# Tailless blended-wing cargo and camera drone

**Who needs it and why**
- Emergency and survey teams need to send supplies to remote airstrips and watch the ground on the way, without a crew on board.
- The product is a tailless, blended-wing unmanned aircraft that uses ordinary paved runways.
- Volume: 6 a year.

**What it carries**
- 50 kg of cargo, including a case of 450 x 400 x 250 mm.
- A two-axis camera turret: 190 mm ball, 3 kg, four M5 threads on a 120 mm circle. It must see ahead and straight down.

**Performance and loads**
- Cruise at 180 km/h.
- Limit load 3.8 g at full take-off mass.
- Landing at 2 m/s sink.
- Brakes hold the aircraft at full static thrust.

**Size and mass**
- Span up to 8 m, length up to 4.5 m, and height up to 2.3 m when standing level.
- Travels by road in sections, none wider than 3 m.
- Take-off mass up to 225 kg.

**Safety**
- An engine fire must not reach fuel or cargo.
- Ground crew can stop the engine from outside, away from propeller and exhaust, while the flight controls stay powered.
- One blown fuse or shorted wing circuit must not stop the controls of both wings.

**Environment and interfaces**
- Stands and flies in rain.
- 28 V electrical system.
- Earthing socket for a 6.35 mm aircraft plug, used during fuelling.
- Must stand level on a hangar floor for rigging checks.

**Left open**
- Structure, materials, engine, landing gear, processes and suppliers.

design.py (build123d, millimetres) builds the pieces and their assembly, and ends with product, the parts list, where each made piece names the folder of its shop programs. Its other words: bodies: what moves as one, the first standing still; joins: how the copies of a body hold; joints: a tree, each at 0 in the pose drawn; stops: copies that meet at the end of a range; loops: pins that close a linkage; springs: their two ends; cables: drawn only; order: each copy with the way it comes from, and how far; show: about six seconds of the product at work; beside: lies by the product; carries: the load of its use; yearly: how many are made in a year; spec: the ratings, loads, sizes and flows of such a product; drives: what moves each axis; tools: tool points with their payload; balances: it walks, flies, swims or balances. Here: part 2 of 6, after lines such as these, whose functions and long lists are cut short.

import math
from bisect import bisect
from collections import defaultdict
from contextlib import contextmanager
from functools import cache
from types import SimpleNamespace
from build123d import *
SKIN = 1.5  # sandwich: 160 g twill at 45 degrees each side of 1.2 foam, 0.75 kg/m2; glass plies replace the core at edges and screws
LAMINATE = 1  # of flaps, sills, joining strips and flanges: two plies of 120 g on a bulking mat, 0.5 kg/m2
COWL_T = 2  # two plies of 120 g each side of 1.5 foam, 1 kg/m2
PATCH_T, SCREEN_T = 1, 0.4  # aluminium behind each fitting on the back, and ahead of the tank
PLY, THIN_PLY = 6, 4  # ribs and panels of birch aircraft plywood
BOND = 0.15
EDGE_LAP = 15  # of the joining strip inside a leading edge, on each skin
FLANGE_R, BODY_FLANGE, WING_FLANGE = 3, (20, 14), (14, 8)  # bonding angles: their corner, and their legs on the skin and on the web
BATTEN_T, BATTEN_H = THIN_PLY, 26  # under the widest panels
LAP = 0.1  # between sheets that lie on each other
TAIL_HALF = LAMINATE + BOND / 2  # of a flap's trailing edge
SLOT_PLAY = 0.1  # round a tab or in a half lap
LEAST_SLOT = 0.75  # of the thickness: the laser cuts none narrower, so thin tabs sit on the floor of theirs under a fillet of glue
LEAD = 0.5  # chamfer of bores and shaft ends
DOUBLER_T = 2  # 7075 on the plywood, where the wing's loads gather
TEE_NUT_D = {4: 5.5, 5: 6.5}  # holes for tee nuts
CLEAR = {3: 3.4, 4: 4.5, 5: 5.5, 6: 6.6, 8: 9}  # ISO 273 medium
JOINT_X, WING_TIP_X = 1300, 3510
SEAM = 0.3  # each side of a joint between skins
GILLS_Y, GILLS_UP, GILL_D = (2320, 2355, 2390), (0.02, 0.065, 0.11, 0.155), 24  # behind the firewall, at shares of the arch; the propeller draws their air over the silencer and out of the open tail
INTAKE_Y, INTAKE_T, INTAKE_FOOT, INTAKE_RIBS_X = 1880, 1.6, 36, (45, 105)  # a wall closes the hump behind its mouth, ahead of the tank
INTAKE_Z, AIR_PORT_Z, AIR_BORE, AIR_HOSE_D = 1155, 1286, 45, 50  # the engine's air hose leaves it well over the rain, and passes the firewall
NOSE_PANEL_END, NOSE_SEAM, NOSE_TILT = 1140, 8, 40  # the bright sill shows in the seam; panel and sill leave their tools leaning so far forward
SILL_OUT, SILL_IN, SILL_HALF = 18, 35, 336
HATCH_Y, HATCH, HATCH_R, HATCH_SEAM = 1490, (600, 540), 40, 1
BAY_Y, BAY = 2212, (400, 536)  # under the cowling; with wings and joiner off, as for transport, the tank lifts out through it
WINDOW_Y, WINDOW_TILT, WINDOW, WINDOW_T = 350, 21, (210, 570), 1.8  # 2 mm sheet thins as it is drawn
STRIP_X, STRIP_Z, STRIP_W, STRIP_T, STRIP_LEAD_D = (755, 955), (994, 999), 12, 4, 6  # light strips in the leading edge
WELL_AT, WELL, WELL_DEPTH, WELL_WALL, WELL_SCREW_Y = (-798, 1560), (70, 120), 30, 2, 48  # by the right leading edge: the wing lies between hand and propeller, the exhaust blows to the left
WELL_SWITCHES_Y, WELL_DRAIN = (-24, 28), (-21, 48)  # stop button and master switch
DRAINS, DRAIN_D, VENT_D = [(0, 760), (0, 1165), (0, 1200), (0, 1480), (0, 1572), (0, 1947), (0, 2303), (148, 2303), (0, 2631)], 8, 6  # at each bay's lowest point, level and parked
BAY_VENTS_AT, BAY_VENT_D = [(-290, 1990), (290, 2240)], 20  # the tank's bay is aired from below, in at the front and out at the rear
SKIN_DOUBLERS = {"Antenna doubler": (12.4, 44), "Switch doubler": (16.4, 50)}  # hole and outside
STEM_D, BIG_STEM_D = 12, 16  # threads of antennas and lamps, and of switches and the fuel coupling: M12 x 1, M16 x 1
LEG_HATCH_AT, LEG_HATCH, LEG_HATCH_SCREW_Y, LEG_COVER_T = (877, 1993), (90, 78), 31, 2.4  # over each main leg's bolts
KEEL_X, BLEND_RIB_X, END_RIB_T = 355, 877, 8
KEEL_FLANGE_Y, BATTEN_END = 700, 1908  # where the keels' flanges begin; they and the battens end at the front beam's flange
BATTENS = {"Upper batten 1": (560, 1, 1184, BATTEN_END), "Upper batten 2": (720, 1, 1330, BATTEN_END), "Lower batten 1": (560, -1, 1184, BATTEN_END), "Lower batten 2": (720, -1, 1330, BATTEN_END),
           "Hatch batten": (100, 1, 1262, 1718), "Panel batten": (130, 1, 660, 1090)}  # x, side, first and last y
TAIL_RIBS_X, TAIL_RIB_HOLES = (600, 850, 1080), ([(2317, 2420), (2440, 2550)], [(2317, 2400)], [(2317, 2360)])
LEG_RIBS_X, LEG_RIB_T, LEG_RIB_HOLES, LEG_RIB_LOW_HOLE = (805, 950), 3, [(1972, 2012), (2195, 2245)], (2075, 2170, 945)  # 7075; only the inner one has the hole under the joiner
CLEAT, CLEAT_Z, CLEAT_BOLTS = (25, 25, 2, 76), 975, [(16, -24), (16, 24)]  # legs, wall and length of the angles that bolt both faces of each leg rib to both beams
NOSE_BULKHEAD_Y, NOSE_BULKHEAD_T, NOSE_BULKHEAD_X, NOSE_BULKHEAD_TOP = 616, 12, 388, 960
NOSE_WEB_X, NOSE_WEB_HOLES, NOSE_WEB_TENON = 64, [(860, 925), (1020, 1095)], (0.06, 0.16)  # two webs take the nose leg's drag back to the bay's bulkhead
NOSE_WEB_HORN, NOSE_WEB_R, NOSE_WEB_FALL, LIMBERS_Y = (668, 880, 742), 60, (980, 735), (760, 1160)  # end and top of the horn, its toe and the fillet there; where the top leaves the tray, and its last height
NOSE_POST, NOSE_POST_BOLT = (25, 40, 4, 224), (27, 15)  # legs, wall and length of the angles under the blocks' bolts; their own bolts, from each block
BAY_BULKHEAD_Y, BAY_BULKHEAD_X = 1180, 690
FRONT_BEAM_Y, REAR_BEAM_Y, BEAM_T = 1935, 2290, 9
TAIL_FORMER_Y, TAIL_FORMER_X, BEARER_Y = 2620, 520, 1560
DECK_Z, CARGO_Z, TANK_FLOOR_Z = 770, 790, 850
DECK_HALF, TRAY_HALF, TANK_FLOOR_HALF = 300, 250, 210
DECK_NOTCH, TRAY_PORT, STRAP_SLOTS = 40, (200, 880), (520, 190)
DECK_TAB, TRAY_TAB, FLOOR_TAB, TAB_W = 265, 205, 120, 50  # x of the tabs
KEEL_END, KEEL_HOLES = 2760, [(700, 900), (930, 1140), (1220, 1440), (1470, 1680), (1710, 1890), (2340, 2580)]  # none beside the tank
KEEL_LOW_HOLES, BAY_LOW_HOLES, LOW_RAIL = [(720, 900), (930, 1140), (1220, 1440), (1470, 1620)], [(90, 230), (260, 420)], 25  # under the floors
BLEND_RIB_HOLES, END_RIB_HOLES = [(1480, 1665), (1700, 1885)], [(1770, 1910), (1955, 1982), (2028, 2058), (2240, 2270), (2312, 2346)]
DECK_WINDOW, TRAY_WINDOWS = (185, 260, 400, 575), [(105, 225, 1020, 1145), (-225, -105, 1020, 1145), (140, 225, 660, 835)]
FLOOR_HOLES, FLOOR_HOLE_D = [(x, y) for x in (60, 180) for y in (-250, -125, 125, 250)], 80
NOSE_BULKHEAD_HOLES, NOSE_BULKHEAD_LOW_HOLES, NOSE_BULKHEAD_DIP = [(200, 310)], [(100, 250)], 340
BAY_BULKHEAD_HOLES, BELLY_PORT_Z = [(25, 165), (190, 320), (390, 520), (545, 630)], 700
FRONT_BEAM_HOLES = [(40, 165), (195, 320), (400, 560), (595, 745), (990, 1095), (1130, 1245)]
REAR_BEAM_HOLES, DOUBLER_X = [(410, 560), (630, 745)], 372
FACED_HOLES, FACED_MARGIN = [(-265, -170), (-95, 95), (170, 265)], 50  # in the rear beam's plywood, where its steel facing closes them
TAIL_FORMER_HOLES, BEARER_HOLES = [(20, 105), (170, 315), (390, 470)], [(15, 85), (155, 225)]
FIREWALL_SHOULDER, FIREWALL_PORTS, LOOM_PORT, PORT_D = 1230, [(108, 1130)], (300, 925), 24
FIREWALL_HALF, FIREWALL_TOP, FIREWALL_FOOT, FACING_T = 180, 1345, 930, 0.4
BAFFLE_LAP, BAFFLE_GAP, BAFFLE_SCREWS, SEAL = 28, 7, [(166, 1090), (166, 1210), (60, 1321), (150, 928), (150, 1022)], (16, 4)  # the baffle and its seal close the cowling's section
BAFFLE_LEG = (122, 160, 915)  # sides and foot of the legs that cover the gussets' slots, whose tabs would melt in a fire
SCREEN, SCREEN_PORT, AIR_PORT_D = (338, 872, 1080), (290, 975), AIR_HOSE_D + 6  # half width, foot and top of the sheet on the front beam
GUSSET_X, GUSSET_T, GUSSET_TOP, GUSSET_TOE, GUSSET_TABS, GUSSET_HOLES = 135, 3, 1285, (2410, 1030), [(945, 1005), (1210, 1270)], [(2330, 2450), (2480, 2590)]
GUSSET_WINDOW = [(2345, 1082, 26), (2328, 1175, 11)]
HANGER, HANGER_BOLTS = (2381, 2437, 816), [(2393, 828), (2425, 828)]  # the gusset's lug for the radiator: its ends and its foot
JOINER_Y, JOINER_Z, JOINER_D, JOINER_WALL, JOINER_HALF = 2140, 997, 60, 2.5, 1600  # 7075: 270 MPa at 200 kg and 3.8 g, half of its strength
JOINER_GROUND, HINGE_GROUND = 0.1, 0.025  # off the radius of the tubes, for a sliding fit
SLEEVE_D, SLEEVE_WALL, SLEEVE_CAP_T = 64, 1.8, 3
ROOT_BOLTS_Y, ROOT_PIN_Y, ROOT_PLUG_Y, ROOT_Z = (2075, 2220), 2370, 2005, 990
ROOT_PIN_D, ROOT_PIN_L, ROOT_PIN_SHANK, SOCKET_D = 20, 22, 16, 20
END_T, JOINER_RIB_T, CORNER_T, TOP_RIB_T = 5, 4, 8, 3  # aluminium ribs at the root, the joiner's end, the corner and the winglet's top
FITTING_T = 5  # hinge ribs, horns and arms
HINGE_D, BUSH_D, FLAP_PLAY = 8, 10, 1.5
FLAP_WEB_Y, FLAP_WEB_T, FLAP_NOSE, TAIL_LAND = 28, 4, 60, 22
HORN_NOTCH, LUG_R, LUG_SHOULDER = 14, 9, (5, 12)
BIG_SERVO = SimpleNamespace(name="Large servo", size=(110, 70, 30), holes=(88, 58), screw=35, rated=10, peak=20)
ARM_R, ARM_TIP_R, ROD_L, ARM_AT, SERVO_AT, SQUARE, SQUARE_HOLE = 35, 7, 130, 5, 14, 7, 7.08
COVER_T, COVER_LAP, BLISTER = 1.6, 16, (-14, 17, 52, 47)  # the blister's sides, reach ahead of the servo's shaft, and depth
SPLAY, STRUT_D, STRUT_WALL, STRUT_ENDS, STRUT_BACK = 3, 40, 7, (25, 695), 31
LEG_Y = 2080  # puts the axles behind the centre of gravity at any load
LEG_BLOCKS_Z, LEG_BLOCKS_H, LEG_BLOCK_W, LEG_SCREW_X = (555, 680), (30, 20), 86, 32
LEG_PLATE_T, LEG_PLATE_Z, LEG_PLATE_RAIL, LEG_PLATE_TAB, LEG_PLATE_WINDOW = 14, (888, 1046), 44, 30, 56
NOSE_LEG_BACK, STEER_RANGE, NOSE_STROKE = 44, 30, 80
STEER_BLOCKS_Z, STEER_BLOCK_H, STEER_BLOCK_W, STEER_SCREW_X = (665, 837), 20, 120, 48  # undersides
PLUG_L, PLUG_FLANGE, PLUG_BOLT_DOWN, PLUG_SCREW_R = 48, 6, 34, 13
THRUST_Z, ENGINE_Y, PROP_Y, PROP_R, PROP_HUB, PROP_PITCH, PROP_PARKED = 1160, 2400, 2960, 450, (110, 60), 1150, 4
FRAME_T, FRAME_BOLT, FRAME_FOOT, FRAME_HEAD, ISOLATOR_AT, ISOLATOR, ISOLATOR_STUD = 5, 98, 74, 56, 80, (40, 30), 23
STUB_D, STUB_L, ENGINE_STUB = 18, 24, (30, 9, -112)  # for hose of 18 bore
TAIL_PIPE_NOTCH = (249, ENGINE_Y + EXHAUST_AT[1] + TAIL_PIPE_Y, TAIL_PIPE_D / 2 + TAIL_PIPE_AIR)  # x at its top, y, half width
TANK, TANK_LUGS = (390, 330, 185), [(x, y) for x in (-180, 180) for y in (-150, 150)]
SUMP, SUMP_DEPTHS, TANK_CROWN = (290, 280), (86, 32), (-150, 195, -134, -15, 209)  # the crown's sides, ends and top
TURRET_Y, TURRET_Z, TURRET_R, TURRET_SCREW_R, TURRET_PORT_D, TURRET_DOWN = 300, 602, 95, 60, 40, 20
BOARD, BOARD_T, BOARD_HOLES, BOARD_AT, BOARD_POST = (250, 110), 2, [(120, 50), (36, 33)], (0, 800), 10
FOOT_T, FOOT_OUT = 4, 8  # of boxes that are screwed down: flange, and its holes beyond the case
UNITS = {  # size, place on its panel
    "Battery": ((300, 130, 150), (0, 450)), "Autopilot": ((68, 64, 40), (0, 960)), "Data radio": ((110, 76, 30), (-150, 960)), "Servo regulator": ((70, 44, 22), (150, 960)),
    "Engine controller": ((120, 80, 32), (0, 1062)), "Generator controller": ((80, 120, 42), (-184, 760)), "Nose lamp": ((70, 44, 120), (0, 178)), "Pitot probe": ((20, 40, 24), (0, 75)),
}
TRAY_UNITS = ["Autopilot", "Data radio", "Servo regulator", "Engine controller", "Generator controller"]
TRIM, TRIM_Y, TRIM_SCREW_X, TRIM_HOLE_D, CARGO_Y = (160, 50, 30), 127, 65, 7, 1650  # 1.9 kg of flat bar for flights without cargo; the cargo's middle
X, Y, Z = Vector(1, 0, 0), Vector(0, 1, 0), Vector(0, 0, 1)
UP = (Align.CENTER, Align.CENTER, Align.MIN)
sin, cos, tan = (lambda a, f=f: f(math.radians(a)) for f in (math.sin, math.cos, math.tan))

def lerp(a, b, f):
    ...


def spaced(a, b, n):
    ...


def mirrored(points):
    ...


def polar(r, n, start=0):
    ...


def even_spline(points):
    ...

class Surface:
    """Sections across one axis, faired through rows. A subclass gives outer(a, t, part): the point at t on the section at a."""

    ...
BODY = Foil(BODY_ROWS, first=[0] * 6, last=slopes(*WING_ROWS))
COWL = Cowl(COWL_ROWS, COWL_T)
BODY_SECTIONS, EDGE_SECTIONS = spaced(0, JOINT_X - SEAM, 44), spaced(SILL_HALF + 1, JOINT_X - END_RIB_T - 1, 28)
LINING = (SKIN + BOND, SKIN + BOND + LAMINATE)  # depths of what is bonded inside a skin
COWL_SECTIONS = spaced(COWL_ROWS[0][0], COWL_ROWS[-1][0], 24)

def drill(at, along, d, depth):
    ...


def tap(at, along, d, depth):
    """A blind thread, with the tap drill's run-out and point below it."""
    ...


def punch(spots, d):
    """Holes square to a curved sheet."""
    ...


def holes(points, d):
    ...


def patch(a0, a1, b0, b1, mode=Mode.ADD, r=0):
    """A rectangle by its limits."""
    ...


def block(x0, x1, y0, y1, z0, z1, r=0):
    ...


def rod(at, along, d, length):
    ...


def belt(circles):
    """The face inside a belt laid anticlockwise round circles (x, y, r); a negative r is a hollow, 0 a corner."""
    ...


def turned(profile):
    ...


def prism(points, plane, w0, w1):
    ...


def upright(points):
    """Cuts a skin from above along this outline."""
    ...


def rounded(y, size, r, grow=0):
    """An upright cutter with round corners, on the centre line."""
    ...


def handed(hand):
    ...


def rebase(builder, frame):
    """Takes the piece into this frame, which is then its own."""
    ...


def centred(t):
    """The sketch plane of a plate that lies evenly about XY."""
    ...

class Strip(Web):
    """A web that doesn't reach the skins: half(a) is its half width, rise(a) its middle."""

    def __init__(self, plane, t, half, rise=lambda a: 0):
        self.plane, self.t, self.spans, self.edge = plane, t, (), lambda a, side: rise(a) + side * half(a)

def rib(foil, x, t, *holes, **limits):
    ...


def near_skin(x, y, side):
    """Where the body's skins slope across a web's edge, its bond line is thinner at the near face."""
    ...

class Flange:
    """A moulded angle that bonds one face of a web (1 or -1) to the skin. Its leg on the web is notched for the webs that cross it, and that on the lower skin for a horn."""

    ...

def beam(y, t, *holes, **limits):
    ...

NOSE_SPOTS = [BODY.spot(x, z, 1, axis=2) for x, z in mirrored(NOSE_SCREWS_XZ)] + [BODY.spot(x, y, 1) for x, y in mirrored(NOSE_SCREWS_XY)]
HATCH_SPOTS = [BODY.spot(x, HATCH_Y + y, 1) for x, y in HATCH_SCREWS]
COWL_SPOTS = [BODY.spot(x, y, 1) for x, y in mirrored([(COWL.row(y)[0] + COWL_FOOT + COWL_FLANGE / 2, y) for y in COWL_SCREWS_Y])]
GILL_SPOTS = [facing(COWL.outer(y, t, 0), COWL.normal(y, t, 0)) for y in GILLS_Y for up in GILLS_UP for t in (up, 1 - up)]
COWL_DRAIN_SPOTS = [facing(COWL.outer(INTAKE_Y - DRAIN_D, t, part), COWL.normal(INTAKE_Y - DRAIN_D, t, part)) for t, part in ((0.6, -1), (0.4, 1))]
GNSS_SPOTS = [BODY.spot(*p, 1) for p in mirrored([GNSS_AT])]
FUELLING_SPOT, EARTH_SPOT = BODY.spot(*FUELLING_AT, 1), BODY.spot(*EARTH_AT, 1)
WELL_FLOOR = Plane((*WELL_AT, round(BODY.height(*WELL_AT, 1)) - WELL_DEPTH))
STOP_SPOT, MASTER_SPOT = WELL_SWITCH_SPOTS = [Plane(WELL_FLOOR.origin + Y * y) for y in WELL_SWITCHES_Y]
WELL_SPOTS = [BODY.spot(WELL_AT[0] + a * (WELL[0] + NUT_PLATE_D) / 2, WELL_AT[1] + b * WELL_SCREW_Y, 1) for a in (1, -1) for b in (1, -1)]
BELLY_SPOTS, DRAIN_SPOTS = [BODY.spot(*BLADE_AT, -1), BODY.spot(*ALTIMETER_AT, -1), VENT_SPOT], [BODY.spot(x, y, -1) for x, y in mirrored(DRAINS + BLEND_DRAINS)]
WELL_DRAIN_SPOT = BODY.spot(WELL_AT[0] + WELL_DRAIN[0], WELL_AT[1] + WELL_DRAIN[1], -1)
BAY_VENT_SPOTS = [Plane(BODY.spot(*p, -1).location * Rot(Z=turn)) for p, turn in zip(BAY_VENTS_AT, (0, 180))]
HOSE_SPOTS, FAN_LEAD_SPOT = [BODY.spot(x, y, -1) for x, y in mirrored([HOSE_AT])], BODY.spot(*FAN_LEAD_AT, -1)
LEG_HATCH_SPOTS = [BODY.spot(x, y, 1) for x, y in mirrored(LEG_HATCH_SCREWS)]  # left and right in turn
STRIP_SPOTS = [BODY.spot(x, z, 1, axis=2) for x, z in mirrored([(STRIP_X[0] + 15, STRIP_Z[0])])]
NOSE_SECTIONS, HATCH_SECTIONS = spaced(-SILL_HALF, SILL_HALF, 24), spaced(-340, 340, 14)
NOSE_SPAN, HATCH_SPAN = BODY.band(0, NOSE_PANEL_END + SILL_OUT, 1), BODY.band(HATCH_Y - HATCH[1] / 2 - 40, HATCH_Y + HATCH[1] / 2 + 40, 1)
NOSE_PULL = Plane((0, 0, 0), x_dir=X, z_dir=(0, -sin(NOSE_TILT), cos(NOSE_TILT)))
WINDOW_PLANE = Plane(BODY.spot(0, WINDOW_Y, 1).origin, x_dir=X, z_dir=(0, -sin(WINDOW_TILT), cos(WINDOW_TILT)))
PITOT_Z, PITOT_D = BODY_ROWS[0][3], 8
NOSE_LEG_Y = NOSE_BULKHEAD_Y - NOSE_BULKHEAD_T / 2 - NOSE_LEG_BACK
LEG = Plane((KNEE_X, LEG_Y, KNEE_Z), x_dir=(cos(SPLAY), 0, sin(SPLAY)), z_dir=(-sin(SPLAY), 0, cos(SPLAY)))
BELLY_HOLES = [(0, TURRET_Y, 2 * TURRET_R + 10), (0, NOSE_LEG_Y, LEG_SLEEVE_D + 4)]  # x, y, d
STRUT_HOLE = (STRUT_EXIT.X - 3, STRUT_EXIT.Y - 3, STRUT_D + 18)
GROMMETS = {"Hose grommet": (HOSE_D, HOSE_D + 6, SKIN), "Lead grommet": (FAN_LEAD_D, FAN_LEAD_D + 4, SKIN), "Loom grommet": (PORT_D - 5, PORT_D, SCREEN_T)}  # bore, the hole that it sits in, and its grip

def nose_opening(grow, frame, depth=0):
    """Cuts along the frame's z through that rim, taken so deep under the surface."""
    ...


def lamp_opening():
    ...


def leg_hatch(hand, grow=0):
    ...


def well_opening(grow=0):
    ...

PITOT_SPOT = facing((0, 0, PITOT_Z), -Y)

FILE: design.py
BODY_HOLES = {  # above and below: spots, and their diameter
    1: [(COWL_SPOTS + LEG_HATCH_SPOTS + WELL_SPOTS, CLEAR[4]), (STRIP_SPOTS, STRIP_LEAD_D), ([PITOT_SPOT], PITOT_D + 1), ([EARTH_SPOT, *GNSS_SPOTS], STEM_D + 0.2), ([FUELLING_SPOT], BIG_STEM_D + 0.2)],
    -1: [(DRAIN_SPOTS, DRAIN_D), ([PITOT_SPOT], PITOT_D + 1), (BELLY_SPOTS, STEM_D + 0.2), ([FAN_LEAD_SPOT, WELL_DRAIN_SPOT], GROMMETS["Lead grommet"][1]), (BAY_VENT_SPOTS, BAY_VENT_D + 0.2), (HOSE_SPOTS, GROMMETS["Hose grommet"][1])],
}


def hanger_slots():
    x, (y0, y1, _) = GUSSET_X, HANGER
    return [[(s * x + a * (GUSSET_T / 2 + 0.5), y) for a, y in ((-1, y0 - 0.5), (1, y0 - 0.5), (1, y1 + 0.5), (-1, y1 + 0.5))] for s in (1, -1)]


def body_openings(side):
    """Upright cutters."""
    if side > 0:
        return [nose_opening(0, Plane.XY), rounded(HATCH_Y, HATCH, HATCH_R), rounded(BAY_Y, BAY, 20), leg_hatch(1), leg_hatch(-1), well_opening()]
    return [rod((x, y, 0), Z, d, 1000) for x, y, d in BELLY_HOLES + mirrored([STRUT_HOLE])] + [upright(slot) for slot in hanger_slots()]


def make_body_skin(side):
    """One moulding from wing joint to wing joint."""
    with BuildPart() as skin:
        add(BODY.shell(BODY_SECTIONS, side=side))
        mirror(about=Plane.YZ)
        add(body_openings(side), mode=Mode.SUBTRACT)
        for spots, d in BODY_HOLES[side]:
            punch(spots, d)
    return skin.part


def batten(name):
    x, side, *_ = BATTENS[name]
    return rib(BODY, x, BATTEN_T, limit=lambda x, y, edge: near_skin(x, y, side) - (edge != side) * side * BATTEN_H)


def make_batten(name):
    with BuildPart() as strip:
        with BuildSketch(centred(BATTEN_T)):
            batten(name).outline(*BATTENS[name][2:], 10)
        extrude(amount=BATTEN_T)
    return strip.part


def make_skin_doubler(name):
    hole, outside = SKIN_DOUBLERS[name]
    with BuildPart() as doubler:
        with BuildSketch():
            Circle(outside / 2)
            holes([(0, 0)], hole)
        extrude(amount=PATCH_T)
    return doubler.part


def make_nose_panel():
    with BuildPart() as panel:
        add(BODY.shell(NOSE_SECTIONS, side=1, span=NOSE_SPAN))
        add(nose_opening(-NOSE_SEAM, NOSE_PULL, SKIN), mode=Mode.INTERSECT)
        add(lamp_opening(), mode=Mode.SUBTRACT)
        punch(NOSE_SPOTS, CLEAR[4])
    return panel.part


def make_nose_sill():
    """It runs on round the leading edge, and joins both skins there."""
    with BuildPart() as sill:
        add(BODY.shell(NOSE_SECTIONS, *LINING, side=1, span=NOSE_SPAN, lap=EDGE_LAP))
        add(nose_opening(-SILL_IN, NOSE_PULL, LINING[1]), mode=Mode.SUBTRACT)
        punch(NOSE_SPOTS, CLEAR[4])
        punch([PITOT_SPOT], PITOT_D + 1)
    return sill.part


def window_sheet(outer, inner):
    """A piece of the nose's shape, in the lamp window's own coordinates."""
    return WINDOW_PLANE.location.inverse() * BODY.shell(spaced(-125, 125, 10), outer, inner, side=1, span=BODY.band(0, WINDOW_Y + WINDOW[1] / 2 + 40, 1))


def make_lamp_window():
    with BuildPart() as window:
        add(window_sheet(SKIN + BOND, SKIN + BOND + WINDOW_T))
        Box(*WINDOW, 200, mode=Mode.INTERSECT)
    return window.part


def make_cargo_hatch():
    with BuildPart() as hatch:
        add(BODY.shell(HATCH_SECTIONS, side=1, span=HATCH_SPAN))
        add(rounded(HATCH_Y, HATCH, HATCH_R, -HATCH_SEAM), mode=Mode.INTERSECT)
        punch(HATCH_SPOTS, CLEAR[4])
    return hatch.part


def make_hatch_sill():
    with BuildPart() as sill:
        add(BODY.shell(HATCH_SECTIONS, *LINING, side=1, span=HATCH_SPAN))
        add(rounded(HATCH_Y, HATCH, HATCH_R, SILL_OUT), mode=Mode.INTERSECT)
        add(rounded(HATCH_Y, HATCH, HATCH_R, -SILL_IN), mode=Mode.SUBTRACT)
        punch(HATCH_SPOTS, CLEAR[4])
    return sill.part


def tail_pipe_notch():
    """Cut from above, and open below, so that the cowling lifts off over the pipe."""
    x, y, r = TAIL_PIPE_NOTCH
    return Pos(X=x + 100) * rounded(y, (200, 2 * r), 5)


def make_cowling():
    with BuildPart() as cowling:
        add(COWL.shell(COWL_SECTIONS))
        add(tail_pipe_notch(), mode=Mode.SUBTRACT)
        punch(GILL_SPOTS, GILL_D)
        punch(COWL_DRAIN_SPOTS, DRAIN_D)
        punch(COWL_SPOTS, CLEAR[4])
    return cowling.part


def make_leg_cover(hand):
    (x, y), (width, length) = LEG_HATCH_AT, LEG_HATCH
    with BuildPart() as cover:
        add(BODY.shell(spaced(x - width, x + width, 6), -LAP - LEG_COVER_T, -LAP, side=1, span=BODY.band(y - length, y + length, 1)))
        add(leg_hatch(1, COVER_LAP), mode=Mode.INTERSECT)
        punch(LEG_HATCH_SPOTS[::2], CLEAR[4])
        handed(hand)
    return cover.part


def make_switch_well():
    """Sunk in the skin, and drained by a hose through the belly. It lifts out with its switches."""
    (x, y), (width, length), floor, drain = WELL_AT, WELL, WELL_FLOOR.origin.Z, WELL_FLOOR.from_local_coords(WELL_DRAIN)
    layer = lambda outer, inner: BODY.shell(spaced(x - width, x + width, 6), outer, inner, side=1, span=BODY.band(y - length, y + length, 1))
    with BuildPart() as well:
        add(layer(-LAP - LEG_COVER_T, WELL_DEPTH + 15))
        add(Pos(Z=floor - WELL_WALL) * well_opening(COVER_LAP), mode=Mode.INTERSECT)
        add(layer(-LAP, WELL_DEPTH + 20) - well_opening(-0.5), mode=Mode.SUBTRACT)
        add(Pos(Z=floor) * well_opening(-0.5 - WELL_WALL), mode=Mode.SUBTRACT)
        add(rod(drain, -Z, VENT_D + 1, 14))
        drill(drain, -Z, VENT_D - 2, 14)
        punch(WELL_SWITCH_SPOTS, BIG_STEM_D + 0.4)
        punch(WELL_SPOTS, CLEAR[4])
    return well.part


def make_edge_strip(foil, places, lap, hand=1):
    """Laps both skins inside a leading edge."""
    with BuildPart() as strip:
        add(foil.shell(places, *LINING, **foil.edge_strip(lap)))
        rebase(strip, foil.swept(places))
        handed(hand)
    return strip.part


def make_light_strip(hand):
    level = lambda x: lerp(*STRIP_Z, (x - STRIP_X[0]) / (STRIP_X[1] - STRIP_X[0]))
    with BuildPart() as strip:
        add(BODY.shell(spaced(*STRIP_X, 6), -STRIP_T, -LAP, side=1, span=lambda x: [BODY.u_at(x, level(x) + s * STRIP_W / 2, 1, axis=2) for s in (-1, 1)]))
        handed(hand)
    return strip.part


# ---------------------------------------------------------------- Body frame: an egg-crate of plywood

KEEL = rib(BODY, KEEL_X, THIN_PLY, KEEL_HOLES, 30, floor=CARGO_Z + 25, limit=near_skin)
BLEND_RIB = rib(BODY, BLEND_RIB_X, THIN_PLY, BLEND_RIB_HOLES, 28, limit=near_skin)
LEG_RIBS = [rib(BODY, x, LEG_RIB_T, LEG_RIB_HOLES, 25, limit=near_skin) for x in LEG_RIBS_X]
LEG_PLATE = beam(LEG_Y - STRUT_BACK - LEG_PLATE_T / 2, LEG_PLATE_T)
GUSSET = rib(BODY, GUSSET_X, GUSSET_T, GUSSET_HOLES, 30, limit=near_skin)
END_RIB = rib(BODY, JOINT_X - END_RIB_T / 2, END_RIB_T, END_RIB_HOLES, 14)
NOSE_BULKHEAD = beam(NOSE_BULKHEAD_Y, NOSE_BULKHEAD_T, NOSE_BULKHEAD_HOLES, 30, floor=DECK_Z + 30, roof=NOSE_BULKHEAD_TOP - 40)
BAY_BULKHEAD = beam(BAY_BULKHEAD_Y, PLY, BAY_BULKHEAD_HOLES, 27, floor=CARGO_Z + 30)
NOSE_WEB = rib(BODY, NOSE_WEB_X, PLY, NOSE_WEB_HOLES, 36, roof=DECK_Z - 48, shares=NOSE_WEB_TENON, limit=near_skin)
FRONT_BEAM = beam(FRONT_BEAM_Y, BEAM_T, FRONT_BEAM_HOLES, 42, floor=TANK_FLOOR_Z + 40)
REAR_STACK = beam(REAR_BEAM_Y + DOUBLER_T / 2, BEAM_T + DOUBLER_T)
REAR_BEAM, BEAM_DOUBLER = (beam(y, t, REAR_BEAM_HOLES, 32, floor=TANK_FLOOR_Z + 30, stack=REAR_STACK) for y, t in ((REAR_BEAM_Y, BEAM_T), (REAR_BEAM_Y + (BEAM_T + DOUBLER_T) / 2, DOUBLER_T)))
BEARER = beam(BEARER_Y, PLY, BEARER_HOLES, 28, roof=CARGO_Z - 28)
TAIL_FORMER = beam(TAIL_FORMER_Y, PLY, TAIL_FORMER_HOLES, 22)
CROSS_MEMBERS = [NOSE_BULKHEAD, BAY_BULKHEAD, FRONT_BEAM, REAR_BEAM, TAIL_FORMER]
KEEL_FLANGE = Flange(BODY, KEEL, 1, BODY_FLANGE, spaced(KEEL_FLANGE_Y, BATTEN_END, 20), [BAY_BULKHEAD])
BEAM_FLANGE = Flange(BODY, FRONT_BEAM, 1, BODY_FLANGE, spaced(END_RIB_T + 2 - JOINT_X, JOINT_X - END_RIB_T - 2, 36), [rib(BODY, side * x, THIN_PLY) for x in (KEEL_X, BLEND_RIB_X) for side in (1, -1)])
JOINER_HOLE = JOINER_D + 0.4
LEG_BOLTS = [(x, z) for z in LEG_BLOCKS_Z for x in (-LEG_SCREW_X, LEG_SCREW_X)]
LEG_PLATE_TABS = [(z - LEG_PLATE_TAB / 2, z + LEG_PLATE_TAB / 2) for z in (LEG_PLATE_Z[0] + LEG_PLATE_RAIL / 2, LEG_PLATE_Z[1] - LEG_PLATE_RAIL / 2)]
CLEAT_FACES = [(FRONT_BEAM_Y + BEAM_T / 2, 1), (REAR_BEAM_Y - BEAM_T / 2, -1)]  # of the beams, and the way that each looks
CLEAT_RIB_BOLTS = [(y + way * out, CLEAT_Z + z) for y, way in CLEAT_FACES for out, z in CLEAT_BOLTS]
CLEAT_BEAM_BOLTS = [(x + side * (LEG_RIB_T / 2 + out), CLEAT_Z + z) for x in LEG_RIBS_X for side in (1, -1) for out, z in CLEAT_BOLTS]
STEER_BOLTS = [(x, z + STEER_BLOCK_H / 2) for z in STEER_BLOCKS_Z for x in (-STEER_SCREW_X, STEER_SCREW_X)]
NOSE_POST_AT = Vector(NOSE_WEB_X - PLY / 2, NOSE_BULKHEAD_Y + NOSE_BULKHEAD_T / 2, (sum(STEER_BLOCKS_Z) + STEER_BLOCK_H) / 2)
NOSE_WEB_BOLTS = [(NOSE_POST_AT.Y + NOSE_POST_BOLT[0], z + side * NOSE_POST_BOLT[1]) for _, z in STEER_BOLTS[::2] for side in (1, -1)]
FRAME_BOLTS = [(a * FRAME_BOLT, b * FRAME_BOLT) for a in (1, -1) for b in (1, -1)]
FIREWALL_Y = REAR_BEAM_Y + BEAM_T / 2 + FACING_T
FACING, BAFFLE = beam(FIREWALL_Y - FACING_T / 2, FACING_T), beam(REAR_BEAM_Y - (BEAM_T + FACING_T) / 2, FACING_T)
TAIL_FACING, TAIL_STACK = beam(TAIL_FORMER_Y - (PLY + FACING_T) / 2, FACING_T), beam(TAIL_FORMER_Y - FACING_T / 2, PLY + FACING_T)
KEEL_FACING = rib(BODY, KEEL_X - (THIN_PLY + FACING_T) / 2, FACING_T, limit=near_skin)
TANK_SCREEN, INTAKE_WALL = beam(FRONT_BEAM_Y + (BEAM_T + SCREEN_T) / 2, SCREEN_T), beam(INTAKE_Y, INTAKE_T)

# A linkage's frame: X is the driven axis, the servo's shaft lies at -Y, both arms point to -Z
BARREL_TOP = STEER_BLOCKS_Z[1] + STEER_BLOCK_H
STEER_SKEW = math.degrees(math.asin((NOSE_LEG_BACK - BIG_SERVO.size[2] / 2) / ROD_L))
STEER_LINKAGE = Plane((0, NOSE_LEG_Y, BARREL_TOP + PLUG_FLANGE + ARM_AT + FITTING_T), x_dir=-Z, z_dir=(-sin(STEER_SKEW), cos(STEER_SKEW), 0))
STEER_SERVO = Plane(STEER_LINKAGE.from_local_coords((0, -ROD_L, 0)), x_dir=-Z, z_dir=Y)


def servo_holes(servo):
    """Its four screws, from the shaft in the plane of the pushrod."""
    return [(SERVO_AT + servo.size[1] / 2 + a * servo.holes[1] / 2, b * servo.holes[0] / 2) for a in (1, -1) for b in (1, -1)]


def unit_holes(name):
    """The four screws of a box, on the panel that carries it."""
    (w, l, _), (x, y) = UNITS[name]
    return [(x + a * (w / 2 + FOOT_OUT), y + b * (l / 2 - FOOT_OUT)) for a in (1, -1) for b in (1, -1)]


def seen_from_aft(frame, points):
    return [(p.X, p.Z) for p in map(frame.from_local_coords, points)]


def tab_slots(x, z, t=BEAM_T):
    patch(x - TAB_W / 2 - SLOT_PLAY, x + TAB_W / 2 + SLOT_PLAY, z - PLY / 2 - SLOT_PLAY, z - PLY / 2 + max(PLY + SLOT_PLAY, LEAST_SLOT * t), Mode.SUBTRACT)


def floor_tabs(x, host, way):
    for side in (1, -1):
        y = host.plane.origin.Y
        patch(side * x - TAB_W / 2, side * x + TAB_W / 2, y - way * (host.t / 2 + 1), y + way * (host.t / 2 - BOND))


def floor_between(front, rear, half, tab_x):
    patch(-half, half, front.plane.origin.Y + front.t / 2, rear.plane.origin.Y - rear.t / 2)
    floor_tabs(tab_x, front, -1)
    floor_tabs(tab_x, rear, 1)


def rib_nose(web):
    return BODY.behind_strip(web.plane.origin.X + web.t / 2, EDGE_LAP)


def make_keel():
    with BuildPart() as keel:
        with BuildSketch(centred(THIN_PLY)):
            KEEL.outline(rib_nose(KEEL), KEEL_END)
            rib(BODY, KEEL_X, THIN_PLY, KEEL_LOW_HOLES, LOW_RAIL, roof=CARGO_Z - LOW_RAIL).lighten()
            for member in CROSS_MEMBERS:
                KEEL.half_lap(member, -1)
            BEAM_FLANGE.relieve(KEEL)
            holes([(JOINER_Y, JOINER_Z)], JOINER_HOLE)
        extrude(amount=THIN_PLY)
    return keel.part


def make_blend_rib():
    with BuildPart() as blend_rib:
        with BuildSketch(centred(THIN_PLY)):
            BLEND_RIB.outline(rib_nose(BLEND_RIB), BLEND_RIB.through(FRONT_BEAM)[0])
            BLEND_RIB.tab(FRONT_BEAM, 1)
            BEAM_FLANGE.relieve(BLEND_RIB)
        extrude(amount=THIN_PLY)
    return blend_rib.part


def make_leg_rib(k):
    """The inner one (1) bears the joiner, the outer one lets it pass."""
    web = LEG_RIBS[k - 1]
    with BuildPart() as leg_rib:
        with BuildSketch(centred(LEG_RIB_T)):
            web.outline(web.through(FRONT_BEAM)[1], web.through(REAR_BEAM)[0])
            if k == 1:
                rib(BODY, LEG_RIBS_X[0], LEG_RIB_T, [LEG_RIB_LOW_HOLE[:2]], web.margin, roof=LEG_RIB_LOW_HOLE[2]).lighten()
            holes(CLEAT_RIB_BOLTS, CLEAR[5])
            for tab in LEG_PLATE_TABS:
                web.window(LEG_PLATE, *tab)
            holes([(JOINER_Y, JOINER_Z)], JOINER_HOLE + 2 * (k - 1))
        extrude(amount=LEG_RIB_T)
    return leg_rib.part


def sawn_angle(along_x, along_y, wall, length):
    """Sawn angle, evenly about XY, with its corner on z."""
    with BuildSketch(centred(length)) as section:
        patch(0, along_x, 0, wall)
        patch(0, wall, 0, along_y)
    extrude(section.sketch, amount=length)


def make_leg_cleat():
    with BuildPart() as cleat:
        sawn_angle(*CLEAT)
        for out, z in CLEAT_BOLTS:
            drill((out, 0, z), Y, CLEAR[5], CLEAT[2])
            drill((0, out, z), X, CLEAR[5], CLEAT[2])
    return cleat.part


def make_leg_plate():
    """A rail ahead of each leg block, tabbed through both leg ribs."""
    (low, high), middle = LEG_PLATE_Z, LEG.from_local_coords((0, 0, sum(LEG_BLOCKS_Z) / 2)).X
    with BuildPart() as plate:
        with BuildSketch(centred(LEG_PLATE_T)):
            patch(LEG_RIBS_X[0] + LEG_RIB_T / 2, LEG_RIBS_X[1] - LEG_RIB_T / 2, low, high)
            for tab in LEG_PLATE_TABS:
                patch(LEG_RIBS_X[0] - LEG_RIB_T, LEG_RIBS_X[1] + LEG_RIB_T, *tab)
            patch(middle - LEG_PLATE_WINDOW, middle + LEG_PLATE_WINDOW - 20, low + LEG_PLATE_RAIL, high - LEG_PLATE_RAIL, Mode.SUBTRACT, r=16)
            holes(seen_from_aft(LEG, [(x, 0, z) for x, z in LEG_BOLTS]), CLEAR[8])
            holes(seen_from_aft(LEG, [(0, 0, LEG_BLOCKS_Z[1])]), 14)
        extrude(amount=LEG_PLATE_T)
    return plate.part


def make_body_end_rib():
    with BuildPart() as end_rib:
        with BuildSketch(centred(END_RIB_T)):
            END_RIB.outline(BODY.row(JOINT_X)[0] + 3, BODY.row(JOINT_X - END_RIB_T)[1] - 40)
            for member in (FRONT_BEAM, REAR_STACK):
                END_RIB.mortise(member)
            holes([(JOINER_Y, JOINER_Z)], JOINER_HOLE)
            holes([(y, ROOT_Z) for y in ROOT_BOLTS_Y], 8)  # M8
            holes([(ROOT_PIN_Y, ROOT_Z)], ROOT_PIN_D)
            holes([(ROOT_PLUG_Y, ROOT_Z)], SOCKET_D + 0.2)
        extrude(amount=END_RIB_T)
    return end_rib.part


def make_nose_bulkhead():
    with BuildPart() as bulkhead:
        with BuildSketch(centred(NOSE_BULKHEAD_T)):
            NOSE_BULKHEAD.outline(0, NOSE_BULKHEAD_X)
            beam(NOSE_BULKHEAD_Y, NOSE_BULKHEAD_T, NOSE_BULKHEAD_LOW_HOLES, LOW_RAIL, roof=DECK_Z - LOW_RAIL).lighten()
            NOSE_BULKHEAD.half_lap(KEEL, 1)
            patch(-50, NOSE_BULKHEAD_DIP, NOSE_BULKHEAD_TOP, NOSE_BULKHEAD_TOP + 300, Mode.SUBTRACT, r=20)
            tab_slots(DECK_TAB, DECK_Z, NOSE_BULKHEAD_T)
            tab_slots(TRAY_TAB, DECK_Z, NOSE_BULKHEAD_T)
            mirror(about=Plane.YZ)
            holes(STEER_BOLTS, CLEAR[8])
            holes(seen_from_aft(STEER_SERVO, servo_holes(BIG_SERVO)), CLEAR[4])
        extrude(amount=NOSE_BULKHEAD_T)
    return bulkhead.part


def make_bay_bulkhead():
    with BuildPart() as bulkhead:
        with BuildSketch(centred(PLY)):
            BAY_BULKHEAD.outline(0, BAY_BULKHEAD_X)
            beam(BAY_BULKHEAD_Y, PLY, BAY_LOW_HOLES, LOW_RAIL, roof=DECK_Z - LOW_RAIL).lighten()
            BAY_BULKHEAD.half_lap(KEEL, 1)
            KEEL_FLANGE.relieve(BAY_BULKHEAD)
            BAY_BULKHEAD.mortise(NOSE_WEB)
            tab_slots(TRAY_TAB, DECK_Z, PLY)
            tab_slots(FLOOR_TAB, CARGO_Z, PLY)
            mirror(about=Plane.YZ)
            holes([(0, BELLY_PORT_Z)], 80)
        extrude(amount=PLY)
    return bulkhead.part


def half_beam(web):
    web.outline(0, JOINT_X - END_RIB_T)
    web.tab(END_RIB, 1)
    web.half_lap(KEEL, 1)
    holes(CLEAT_BEAM_BOLTS, CLEAR[5])


def make_front_beam():
    with BuildPart() as front:
        with BuildSketch(centred(BEAM_T)):
            half_beam(FRONT_BEAM)
            tab_slots(FLOOR_TAB, CARGO_Z)
            tab_slots(FLOOR_TAB, TANK_FLOOR_Z)
            FRONT_BEAM.mortise(BLEND_RIB)
            mirror(about=Plane.YZ)
        extrude(amount=BEAM_T)
    return front.part

def firewall(slot):
    """slot: the width of those for the gussets' tabs."""
    shoulders = [Vector(side * FIREWALL_HALF, FIREWALL_SHOULDER) for side in (1, -1)]
    feet = [Vector(p.X, FIREWALL_FOOT) for p in shoulders]
    add(Face(Wire([Edge.make_three_point_arc(shoulders[0], (0, FIREWALL_TOP), shoulders[1]), *Wire.make_polygon([shoulders[1], *feet[::-1], shoulders[0]], close=False).edges()])))
    holes([(x, THRUST_Z + z) for x, z in FRAME_BOLTS], CLEAR[8])
    holes(FIREWALL_PORTS, PORT_D + 2 * LAP)
    holes([(0, AIR_PORT_Z)], AIR_PORT_D + 2 * LAP)
    holes(mirrored(BAFFLE_SCREWS), CLEAR[4])
    for x, low, high in mirrored([(GUSSET_X, *tab) for tab in GUSSET_TABS]):
        patch(x - slot / 2, x + slot / 2, low - SLOT_PLAY, high + SLOT_PLAY, Mode.SUBTRACT)


def between_keels(web):
    """The left half of a sheet that fills the body's section."""
    web.outline(0, KEEL_X - THIN_PLY / 2 - 2 * SLOT_PLAY, 12)


def make_firewall_facing():
    """Covers the rear beam from keel to keel. With the facings of keels and tail former it walls in the well under the engine; the corners have a fillet of fire sealant."""
    with BuildPart() as facing_sheet:
        with BuildSketch(centred(FACING_T)):
            between_keels(FACING)
            holes([LOOM_PORT], PORT_D + 2 * LAP)
            mirror(about=Plane.YZ)
            firewall(GUSSET_T + 2 * SLOT_PLAY)
        extrude(amount=FACING_T)
    return facing_sheet.part


def make_keel_facing():
    with BuildPart() as facing_sheet:
        with BuildSketch(centred(FACING_T)):
            KEEL_FACING.outline(FIREWALL_Y + LAP, TAIL_FORMER_Y - PLY / 2 - FACING_T - LAP, 12)
        extrude(amount=FACING_T)
    return facing_sheet.part


def make_tail_facing():
    with BuildPart() as facing_sheet:
        with BuildSketch(centred(FACING_T)):
            between_keels(TAIL_FACING)
            TAIL_FACING.half_lap(GUSSET, 1)
            mirror(about=Plane.YZ)
        extrude(amount=FACING_T)
    return facing_sheet.part


def make_tank_screen():
    """Closes the front beam's holes, so that no vapour gets from the tank's bay to the cargo and the electrics."""
    half, low, high = SCREEN
    with BuildPart() as screen:
        with BuildSketch(centred(SCREEN_T)):
            patch(-half, half, low, high, r=40)
            holes(mirrored([SCREEN_PORT]), GROMMETS["Loom grommet"][1])
        extrude(amount=SCREEN_T)
    return screen.part


def cowl_arch(y, depth, foot=False):
    """The face between the body's back and the cowling, so deep under the cowling. foot: it follows the cowling out to its flanges."""
    flat = lambda points: [Vector(x, z) for x, _, z in points]
    runs = [flat(COWL.point(y, t, part, depth) for t in spaced(0.25 * (part < 0), 1 - 0.25 * (part > 0), 6 if part else 16)) for part in ((-1, 0, 1) if foot else (0,))]
    arch = [even_spline([runs[k - 1][-1] if k else run[0], *run[1:]]) for k, run in enumerate(runs)]
    back = Edge.make_spline([Vector(x, BODY.height(x, y - SEAL[1] / 2, 1) + LAP) for x in spaced((arch[-1] @ 1).X, (arch[0] @ 0).X, 12)])
    return Face(Wire([*arch, Edge.make_line(arch[-1] @ 1, back @ 0), back, Edge.make_line(back @ 1, arch[0] @ 0)]))


def make_firewall_baffle():
    """Laps the firewall's edge and stands on the skin, in a fillet of fire sealant. Its legs cover the gussets' slots on the tank's side."""
    r = (FIREWALL_HALF**2 + (FIREWALL_TOP - FIREWALL_SHOULDER) ** 2) / (2 * (FIREWALL_TOP - FIREWALL_SHOULDER))
    with BuildSketch() as inside:
        with Locations((0, FIREWALL_TOP - r)):
            Circle(r - BAFFLE_LAP)
        patch(BAFFLE_LAP - FIREWALL_HALF, FIREWALL_HALF - BAFFLE_LAP, 0, FIREWALL_TOP, Mode.INTERSECT)
        patch(BAFFLE_LAP - FIREWALL_HALF, FIREWALL_HALF - BAFFLE_LAP, FIREWALL_FOOT, FIREWALL_TOP - r)
    with BuildPart() as baffle:
        with BuildSketch(centred(FACING_T)):
            add(cowl_arch(BAFFLE.plane.origin.Y, BAFFLE_GAP))
            add(inside.sketch, mode=Mode.SUBTRACT)
            for side in (1, -1):
                patch(side * BAFFLE_LEG[0], side * BAFFLE_LEG[1], BAFFLE_LEG[2], GUSSET_TABS[1][1])
            holes(mirrored(BAFFLE_SCREWS), CLEAR[4])
        extrude(amount=FACING_T)
    return baffle.part


def make_edge_seal(wall):
    """Pushed on to the wall's edge, and drawn as far as the cowling presses it."""
    y, (width, t) = wall.plane.origin.Y, SEAL
    with BuildPart() as seal:
        add(Solid.extrude(Pos(Z=-t / 2) * cowl_arch(y - t / 2, COWL_T - SEAM, foot=True), Z * t))
        for depth, thick in ((width, 2 * t), (BAFFLE_GAP, wall.t)):
            add([Solid.extrude(Pos(0, -drop, -thick / 2) * cowl_arch(y, depth), Z * thick) for drop in (0, 5)], mode=Mode.SUBTRACT)
    return seal.part


def make_intake_wall():
    """z forward. Rain stops at it and runs out by the holes in the cowling's feet; the air goes on through its stub."""
    back, floor = -INTAKE_T / 2, lambda x, y: BODY.height(x, y, 1) + BOND + INTAKE_T / 2
    half = INTAKE_RIBS_X[-1] + INTAKE_FOOT
    with BuildPart() as wall:
        with BuildSketch(centred(INTAKE_T)):
            add(cowl_arch(INTAKE_Y, BAFFLE_GAP))
        extrude(amount=INTAKE_T)
        add(INTAKE_WALL.plane.location.inverse() * BODY.shell(spaced(-half, half, 10), -BOND - INTAKE_T, -BOND, side=1, span=BODY.band(INTAKE_Y, INTAKE_Y + INTAKE_FOOT + 2, 1)))
        for x in [side * x for x in INTAKE_RIBS_X for side in (1, -1)]:
            brace = [(floor(x, INTAKE_Y), 0), (floor(x, INTAKE_Y + INTAKE_FOOT), -INTAKE_FOOT), (INTAKE_Z, 0)]
            add(prism(brace, Plane.YZ, x - INTAKE_T / 2, x + INTAKE_T / 2))
        add(rod((0, INTAKE_Z, back), -Z, AIR_BORE, STUB_L))
        drill((0, INTAKE_Z, INTAKE_T), -Z, AIR_BORE - 2 * INTAKE_T, 2 * STUB_L)
    return wall.part


def make_rear_beam():
    with BuildPart() as rear:
        with BuildSketch(centred(BEAM_T)):
            half_beam(REAR_BEAM)
            tab_slots(FLOOR_TAB, TANK_FLOOR_Z)
            holes([LOOM_PORT], PORT_D + 2 * LAP)
            mirror(about=Plane.YZ)
            firewall(LEAST_SLOT * BEAM_T)
            beam(REAR_BEAM_Y, BEAM_T, FACED_HOLES, FACED_MARGIN, floor=REAR_BEAM.floor).lighten()
        extrude(amount=BEAM_T)
    return rear.part


def make_beam_doubler():
    with BuildPart() as doubler:
        with BuildSketch(centred(DOUBLER_T)):
            BEAM_DOUBLER.outline(DOUBLER_X, JOINT_X - END_RIB_T)
            BEAM_DOUBLER.tab(END_RIB, 1)
            holes(CLEAT_BEAM_BOLTS, CLEAR[5])
        extrude(amount=DOUBLER_T)
    return doubler.part


def make_gusset():
    """Props the firewall's top from the tail former, and carries the radiator."""
    with BuildPart() as gusset:
        with BuildSketch(centred(GUSSET_T)):
            GUSSET.outline(FIREWALL_Y, TAIL_FORMER_Y + 30)
            Polygon((FIREWALL_Y, GUSSET_TOE[1]), GUSSET_TOE, (FIREWALL_Y + 25, GUSSET_TOP), (FIREWALL_Y, GUSSET_TOP), align=None)
            for tab in GUSSET_TABS:
                patch(REAR_BEAM_Y - BEAM_T / 2 + BOND, FIREWALL_Y + 1, *tab)
            add(belt(GUSSET_WINDOW), mode=Mode.SUBTRACT)
            GUSSET.half_lap(TAIL_STACK, -1)
            patch(*HANGER, GUSSET.edge(HANGER[1], -1) + 10, r=5)
            holes(HANGER_BOLTS, CLEAR[6])
        extrude(amount=GUSSET_T)
    return gusset.part


def make_tail_former():
    with BuildPart() as former:
        with BuildSketch(centred(PLY)):
            TAIL_FORMER.outline(0, TAIL_FORMER_X)
            TAIL_FORMER.half_lap(KEEL, 1)
            TAIL_FORMER.half_lap(GUSSET, 1, LEAST_SLOT * PLY - GUSSET_T)
            mirror(about=Plane.YZ)
        extrude(amount=PLY)
    return former.part


def tail_rib(k):
    return rib(BODY, TAIL_RIBS_X[k - 1], BATTEN_T, TAIL_RIB_HOLES[k - 1], 16, limit=near_skin)


def make_tail_rib(k):
    with BuildPart() as one:
        with BuildSketch(centred(BATTEN_T)):
            tail_rib(k).outline(REAR_BEAM_Y + BEAM_T / 2 + DOUBLER_T + LAP, BODY.row(TAIL_RIBS_X[k - 1])[1] - 2 * TAIL_LAND, 8)
        extrude(amount=BATTEN_T)
    return one.part


def deck_edge(x):
    """How far forward the nose deck reaches inside the belly."""
    return BODY.point(x, BODY.u_at(x, DECK_Z - PLY / 2, -1, SKIN + BOND, axis=2), -1, SKIN + BOND)[1]


TRIM_SCREWS = mirrored([(TRIM_SCREW_X, TRIM_Y)])


def make_trim_weight():
    with BuildPart() as weight:
        Box(*TRIM, align=UP)
        through_holes(mirrored([(TRIM_SCREW_X, 0)]), TRIM_HOLE_D)
    return weight.part


def make_nose_deck():
    back = NOSE_BULKHEAD_Y - NOSE_BULKHEAD_T / 2
    edge = [(x, deck_edge(x)) for x in spaced(-DECK_HALF, DECK_HALF, 40)]
    with BuildPart() as deck:
        with BuildSketch(centred(PLY)):
            with BuildLine():
                Spline(*edge)
                Polyline(edge[-1], (DECK_HALF, back), (-DECK_HALF, back), edge[0])
            make_face()
            floor_tabs(DECK_TAB, NOSE_BULKHEAD, 1)
            patch(-DECK_NOTCH, DECK_NOTCH, NOSE_LEG_Y - DECK_NOTCH, back + 40, Mode.SUBTRACT, r=30)
            for side in (1, -1):
                patch(side * DECK_WINDOW[0], side * DECK_WINDOW[1], *DECK_WINDOW[2:], Mode.SUBTRACT, r=25)
            holes([(0, TURRET_Y)], TURRET_PORT_D)
            holes([(x, TURRET_Y + y) for x, y in polar(TURRET_SCREW_R, 4, 45)], CLEAR[5])
            holes(unit_holes("Battery") + TRIM_SCREWS, TEE_NUT_D[5])
            holes(unit_holes("Nose lamp") + unit_holes("Pitot probe"), TEE_NUT_D[4])
        extrude(amount=PLY)
    return deck.part


def board_holes():
    return [(a * x, b * y) for x, y in BOARD_HOLES for a in (1, -1) for b in (1, -1)]


def make_avionics_tray():
    notch = NOSE_WEB_X + PLY / 2 + SLOT_PLAY
    with BuildPart() as tray:
        with BuildSketch(centred(PLY)):
            floor_between(NOSE_BULKHEAD, BAY_BULKHEAD, TRAY_HALF, TRAY_TAB)
            holes([(BOARD_AT[0] + x, BOARD_AT[1] + y) for x, y in board_holes()], CLEAR[3])
            holes([p for name in TRAY_UNITS for p in unit_holes(name)], TEE_NUT_D[4])
            holes(mirrored([TRAY_PORT]), 40)
            for window in TRAY_WINDOWS:
                patch(*window, Mode.SUBTRACT, r=25)
            patch(-notch, notch, 0, NOSE_WEB_HORN[2], Mode.SUBTRACT)
            for side in (1, -1):
                patch(side * (2 * NOSE_WEB_X - notch), side * notch, 0, NOSE_WEB_HORN[2] + NOSE_WEB_R * 0.6, Mode.SUBTRACT)
        extrude(amount=PLY)
    return tray.part


def make_cargo_floor():
    middle = (BAY_BULKHEAD_Y + FRONT_BEAM_Y) / 2
    with BuildPart() as floor:
        with BuildSketch(centred(PLY)):
            floor_between(BAY_BULKHEAD, FRONT_BEAM, KEEL_X - THIN_PLY / 2 - SLOT_PLAY, FLOOR_TAB)
            with Locations((0, middle)), GridLocations(*STRAP_SLOTS, 2, 4):
                SlotOverall(40, 12, rotation=90, mode=Mode.SUBTRACT)  # for 25 mm lashing straps
            holes([(x, middle + y) for x, y in mirrored(FLOOR_HOLES)], FLOOR_HOLE_D)
            with Locations(*mirrored([(FLOOR_TAB, BEARER_Y)])):
                Rectangle(TAB_W + 2 * SLOT_PLAY, PLY + 2 * SLOT_PLAY, mode=Mode.SUBTRACT)
        extrude(amount=PLY)
    return floor.part


def make_floor_bearer():
    half, top = KEEL_X - THIN_PLY / 2 - SLOT_PLAY, CARGO_Z - PLY / 2
    with BuildPart() as bearer:
        with BuildSketch(centred(PLY)):
            BEARER.outline(0, half)
            patch(0, half, top, top + 500, Mode.SUBTRACT)
            patch(FLOOR_TAB - TAB_W / 2, FLOOR_TAB + TAB_W / 2, top - 1, top + PLY - BOND)
            mirror(about=Plane.YZ)
        extrude(amount=PLY)
    return bearer.part


TANK_Y = (FRONT_BEAM_Y + REAR_BEAM_Y) / 2


def make_tank_floor():
    with BuildPart() as floor:
        with BuildSketch(centred(PLY)):
            floor_between(FRONT_BEAM, REAR_BEAM, TANK_FLOOR_HALF, FLOOR_TAB)
            holes([(x, TANK_Y + y) for x, y in TANK_LUGS], TEE_NUT_D[5])
            with Locations((0, TANK_Y)):
                RectangleRounded(SUMP[0] + 10, SUMP[1] + 10, 10, mode=Mode.SUBTRACT)
        extrude(amount=PLY)
    return floor.part


def tube(d, wall, length):
    """Sawn tube along z from 0."""
    with BuildPart() as cut:
        with BuildSketch():
            Circle(d / 2)
            if wall:
                Circle(d / 2 - wall, mode=Mode.SUBTRACT)
        extrude(amount=length)
    return cut.part


def make_wing_joiner():
    return tube(JOINER_D - 2 * JOINER_GROUND, JOINER_WALL - JOINER_GROUND, 2 * JOINER_HALF)


def make_joiner_sleeve():
    return tube(SLEEVE_D, SLEEVE_WALL, JOINER_HALF + 0.5 + SLEEVE_CAP_T - JOINT_X)


def make_sleeve_cap():
    with BuildPart() as cap:
        with BuildSketch(centred(SLEEVE_CAP_T)):
            Circle(SLEEVE_D / 2 - SLEEVE_WALL - LAP)
            holes([(0, 0)], 30)
        extrude(amount=SLEEVE_CAP_T)
    return cap.part


ROOT_PIN_END = 2 * LAP - END_T


def make_root_pin():
    shank, shaft = ROOT_PIN_SHANK / 2 + 0.02, ROOT_PIN_D / 2 - 0.03
    with BuildPart() as pin:
        turned([(0, ROOT_PIN_END), (shank, ROOT_PIN_END, LEAD), (shank, 0), (shaft, 0), (shaft, ROOT_PIN_L, 3), (0, ROOT_PIN_L)])
        tap((0, 0, ROOT_PIN_END), Z, 8, 17)
    return pin.part


def make_nose_web():
    """Between belly and tray, with a horn up to the upper steering block."""
    front, rear, tray = NOSE_POST_AT.Y, BAY_BULKHEAD_Y - PLY / 2, DECK_Z - PLY / 2
    (shoulder, top, toe), (knee, last) = NOSE_WEB_HORN, NOSE_WEB_FALL
    with BuildSketch() as above:
        Polygon((front - 1, top), (shoulder, top), (toe, tray), (knee, tray), (rear + 1, last), (rear + 1, 1500), (front - 1, 1500), align=None)
        fillet(above.vertices().sort_by_distance((toe, tray, 0))[0], NOSE_WEB_R)
    with BuildPart() as web:
        with BuildSketch(centred(PLY)):
            NOSE_WEB.outline(front, rear, 12)
            add(above.sketch, mode=Mode.SUBTRACT)
            NOSE_WEB.tab(BAY_BULKHEAD, 1)
            holes(NOSE_WEB_BOLTS, CLEAR[5])
            holes([(y, NOSE_WEB.edge(y, -1)) for y in LIMBERS_Y], DRAIN_D)
        extrude(amount=PLY)
    return web.part


def make_nose_post():
    """Takes the pull of the steering blocks' bolts straight to a web."""
    with BuildPart() as post:
        sawn_angle(*NOSE_POST)
        for x, z in STEER_BOLTS[1::2]:
            drill((NOSE_POST_AT.X - x, 0, z - NOSE_POST_AT.Z), Y, CLEAR[8], NOSE_POST[2])
        for y, z in NOSE_WEB_BOLTS:
            drill((0, y - NOSE_POST_AT.Y, z - NOSE_POST_AT.Z), X, CLEAR[5], NOSE_POST[2])
    return post.part


# ---------------------------------------------------------------- Wings and winglets, elevons and rudders


class Flap:
    """An elevon or rudder in its own frame: X along the hinge, Y aft. A round nose and two straight sides."""

    def __init__(self, panel):
        self.length, self.horn_at, self.ends = panel.flap_l, panel.horn_at, []
        tail = [panel.hinge.to_local_coords(panel.foil.chord(x, 1)) for x in (panel.root, panel.tip)]
        for x, along in zip(panel.flap_x, (0, self.length)):
            point = panel.foil.chord(x, panel.hinge_s)
            end = lerp(*tail, (along - tail[0].X) / (tail[1].X - tail[0].X))
            self.ends.append((panel.foil.height(x, point.Y, 1) - point.Z - LAP, end.Y, end.Z))
        self.web = Strip(Plane((0, FLAP_WEB_Y + FLAP_WEB_T / 2, 0), x_dir=X, z_dir=-Y), FLAP_WEB_T, lambda a: self.half(a, FLAP_WEB_Y + FLAP_WEB_T, LAMINATE + BOND),
                         lambda a: (FLAP_WEB_Y + FLAP_WEB_T) * tan(self.twist(a)))
        places = {"inner": FITTING_T / 2, "horn": panel.horn_at + ARM_AT + FITTING_T / 2, "outer": self.length - FITTING_T / 2}
        self.ribs = {key: Strip(Plane((x, 0, 0), x_dir=Y, z_dir=X), FITTING_T if key in places else FLAP_WEB_T, lambda a: 0) for key, x in (places | dict(enumerate(panel.flap_ribs, 1))).items()}

    def size(self, x):
        """Radius of the nose, y of the tail, and the angle at which the sides close."""
        r, *end = (lerp(a, b, x / self.length) for a, b in zip(*self.ends))
        tail = math.hypot(*end)
        return r, tail, math.degrees(math.asin(r / math.hypot(tail, TAIL_HALF)) - math.atan2(TAIL_HALF, tail))

    def twist(self, x):
        _, y, z = (lerp(a, b, x / self.length) for a, b in zip(*self.ends))
        return math.degrees(math.atan2(z, y))

    def half(self, x, y, depth):
        r, _, angle = self.size(x)
        return (r - depth) / cos(angle) - y * tan(angle)

    def section(self, x, depth, side):
        r, tail, angle = self.size(x)
        start, middle, end = (Vector(x, (r - depth) * sin(a), side * (r - depth) * cos(a)) for a in (-FLAP_NOSE, -FLAP_NOSE / 2, angle))
        edges = [Edge.make_three_point_arc(start, middle, end), Edge.make_line(end, (x, tail - depth * sin(angle), side * (TAIL_HALF - depth * cos(angle))))]
        return [edge.rotate(Axis.X, self.twist(x)) for edge in edges]

    def make_skin(self, side, hand=1):
        with BuildPart() as skin:
            add(Surface.shell(self, (0, self.length), 0, LAMINATE, side=side))
            add(block(self.horn_at - HORN_NOTCH, self.horn_at + HORN_NOTCH, -50, HORN_NOTCH, -50, 50), mode=Mode.SUBTRACT)
            handed(hand)
        return skin.part

    def make_web(self):
        with BuildPart() as web:
            with BuildSketch(centred(FLAP_WEB_T)):
                self.web.outline(0, self.length, 4)
                for flap_rib in self.ribs.values():
                    self.web.half_lap(flap_rib, -1)
            extrude(amount=FLAP_WEB_T)
        return web.part

    def make_rib(self, key):
        """The end ribs and the horn are aluminium and carry bushes; numbered ribs are plywood."""
        web = self.ribs[key]
        x = web.plane.origin.X + web.t / 2
        r, tail, _ = self.size(x)
        end, depth = tail - 2 * TAIL_LAND, LAMINATE + BOND
        with BuildPart() as flap_rib:
            with BuildSketch(centred(web.t)):
                add(Rot(Z=self.twist(x)) * belt([(0, 0, r - depth), (end, -self.half(x, end, depth), 0), (end, self.half(x, end, depth), 0)]))
                if key == "horn":
                    add(belt([(0, 0, HORN_NOTCH - 2), (0, -ARM_R, ARM_TIP_R)]))
                    holes([(0, -ARM_R)], 5)  # M5
                web.half_lap(self.web, 1)
                holes([(0, 0)], BUSH_D)
            extrude(amount=web.t)
        return flap_rib.part
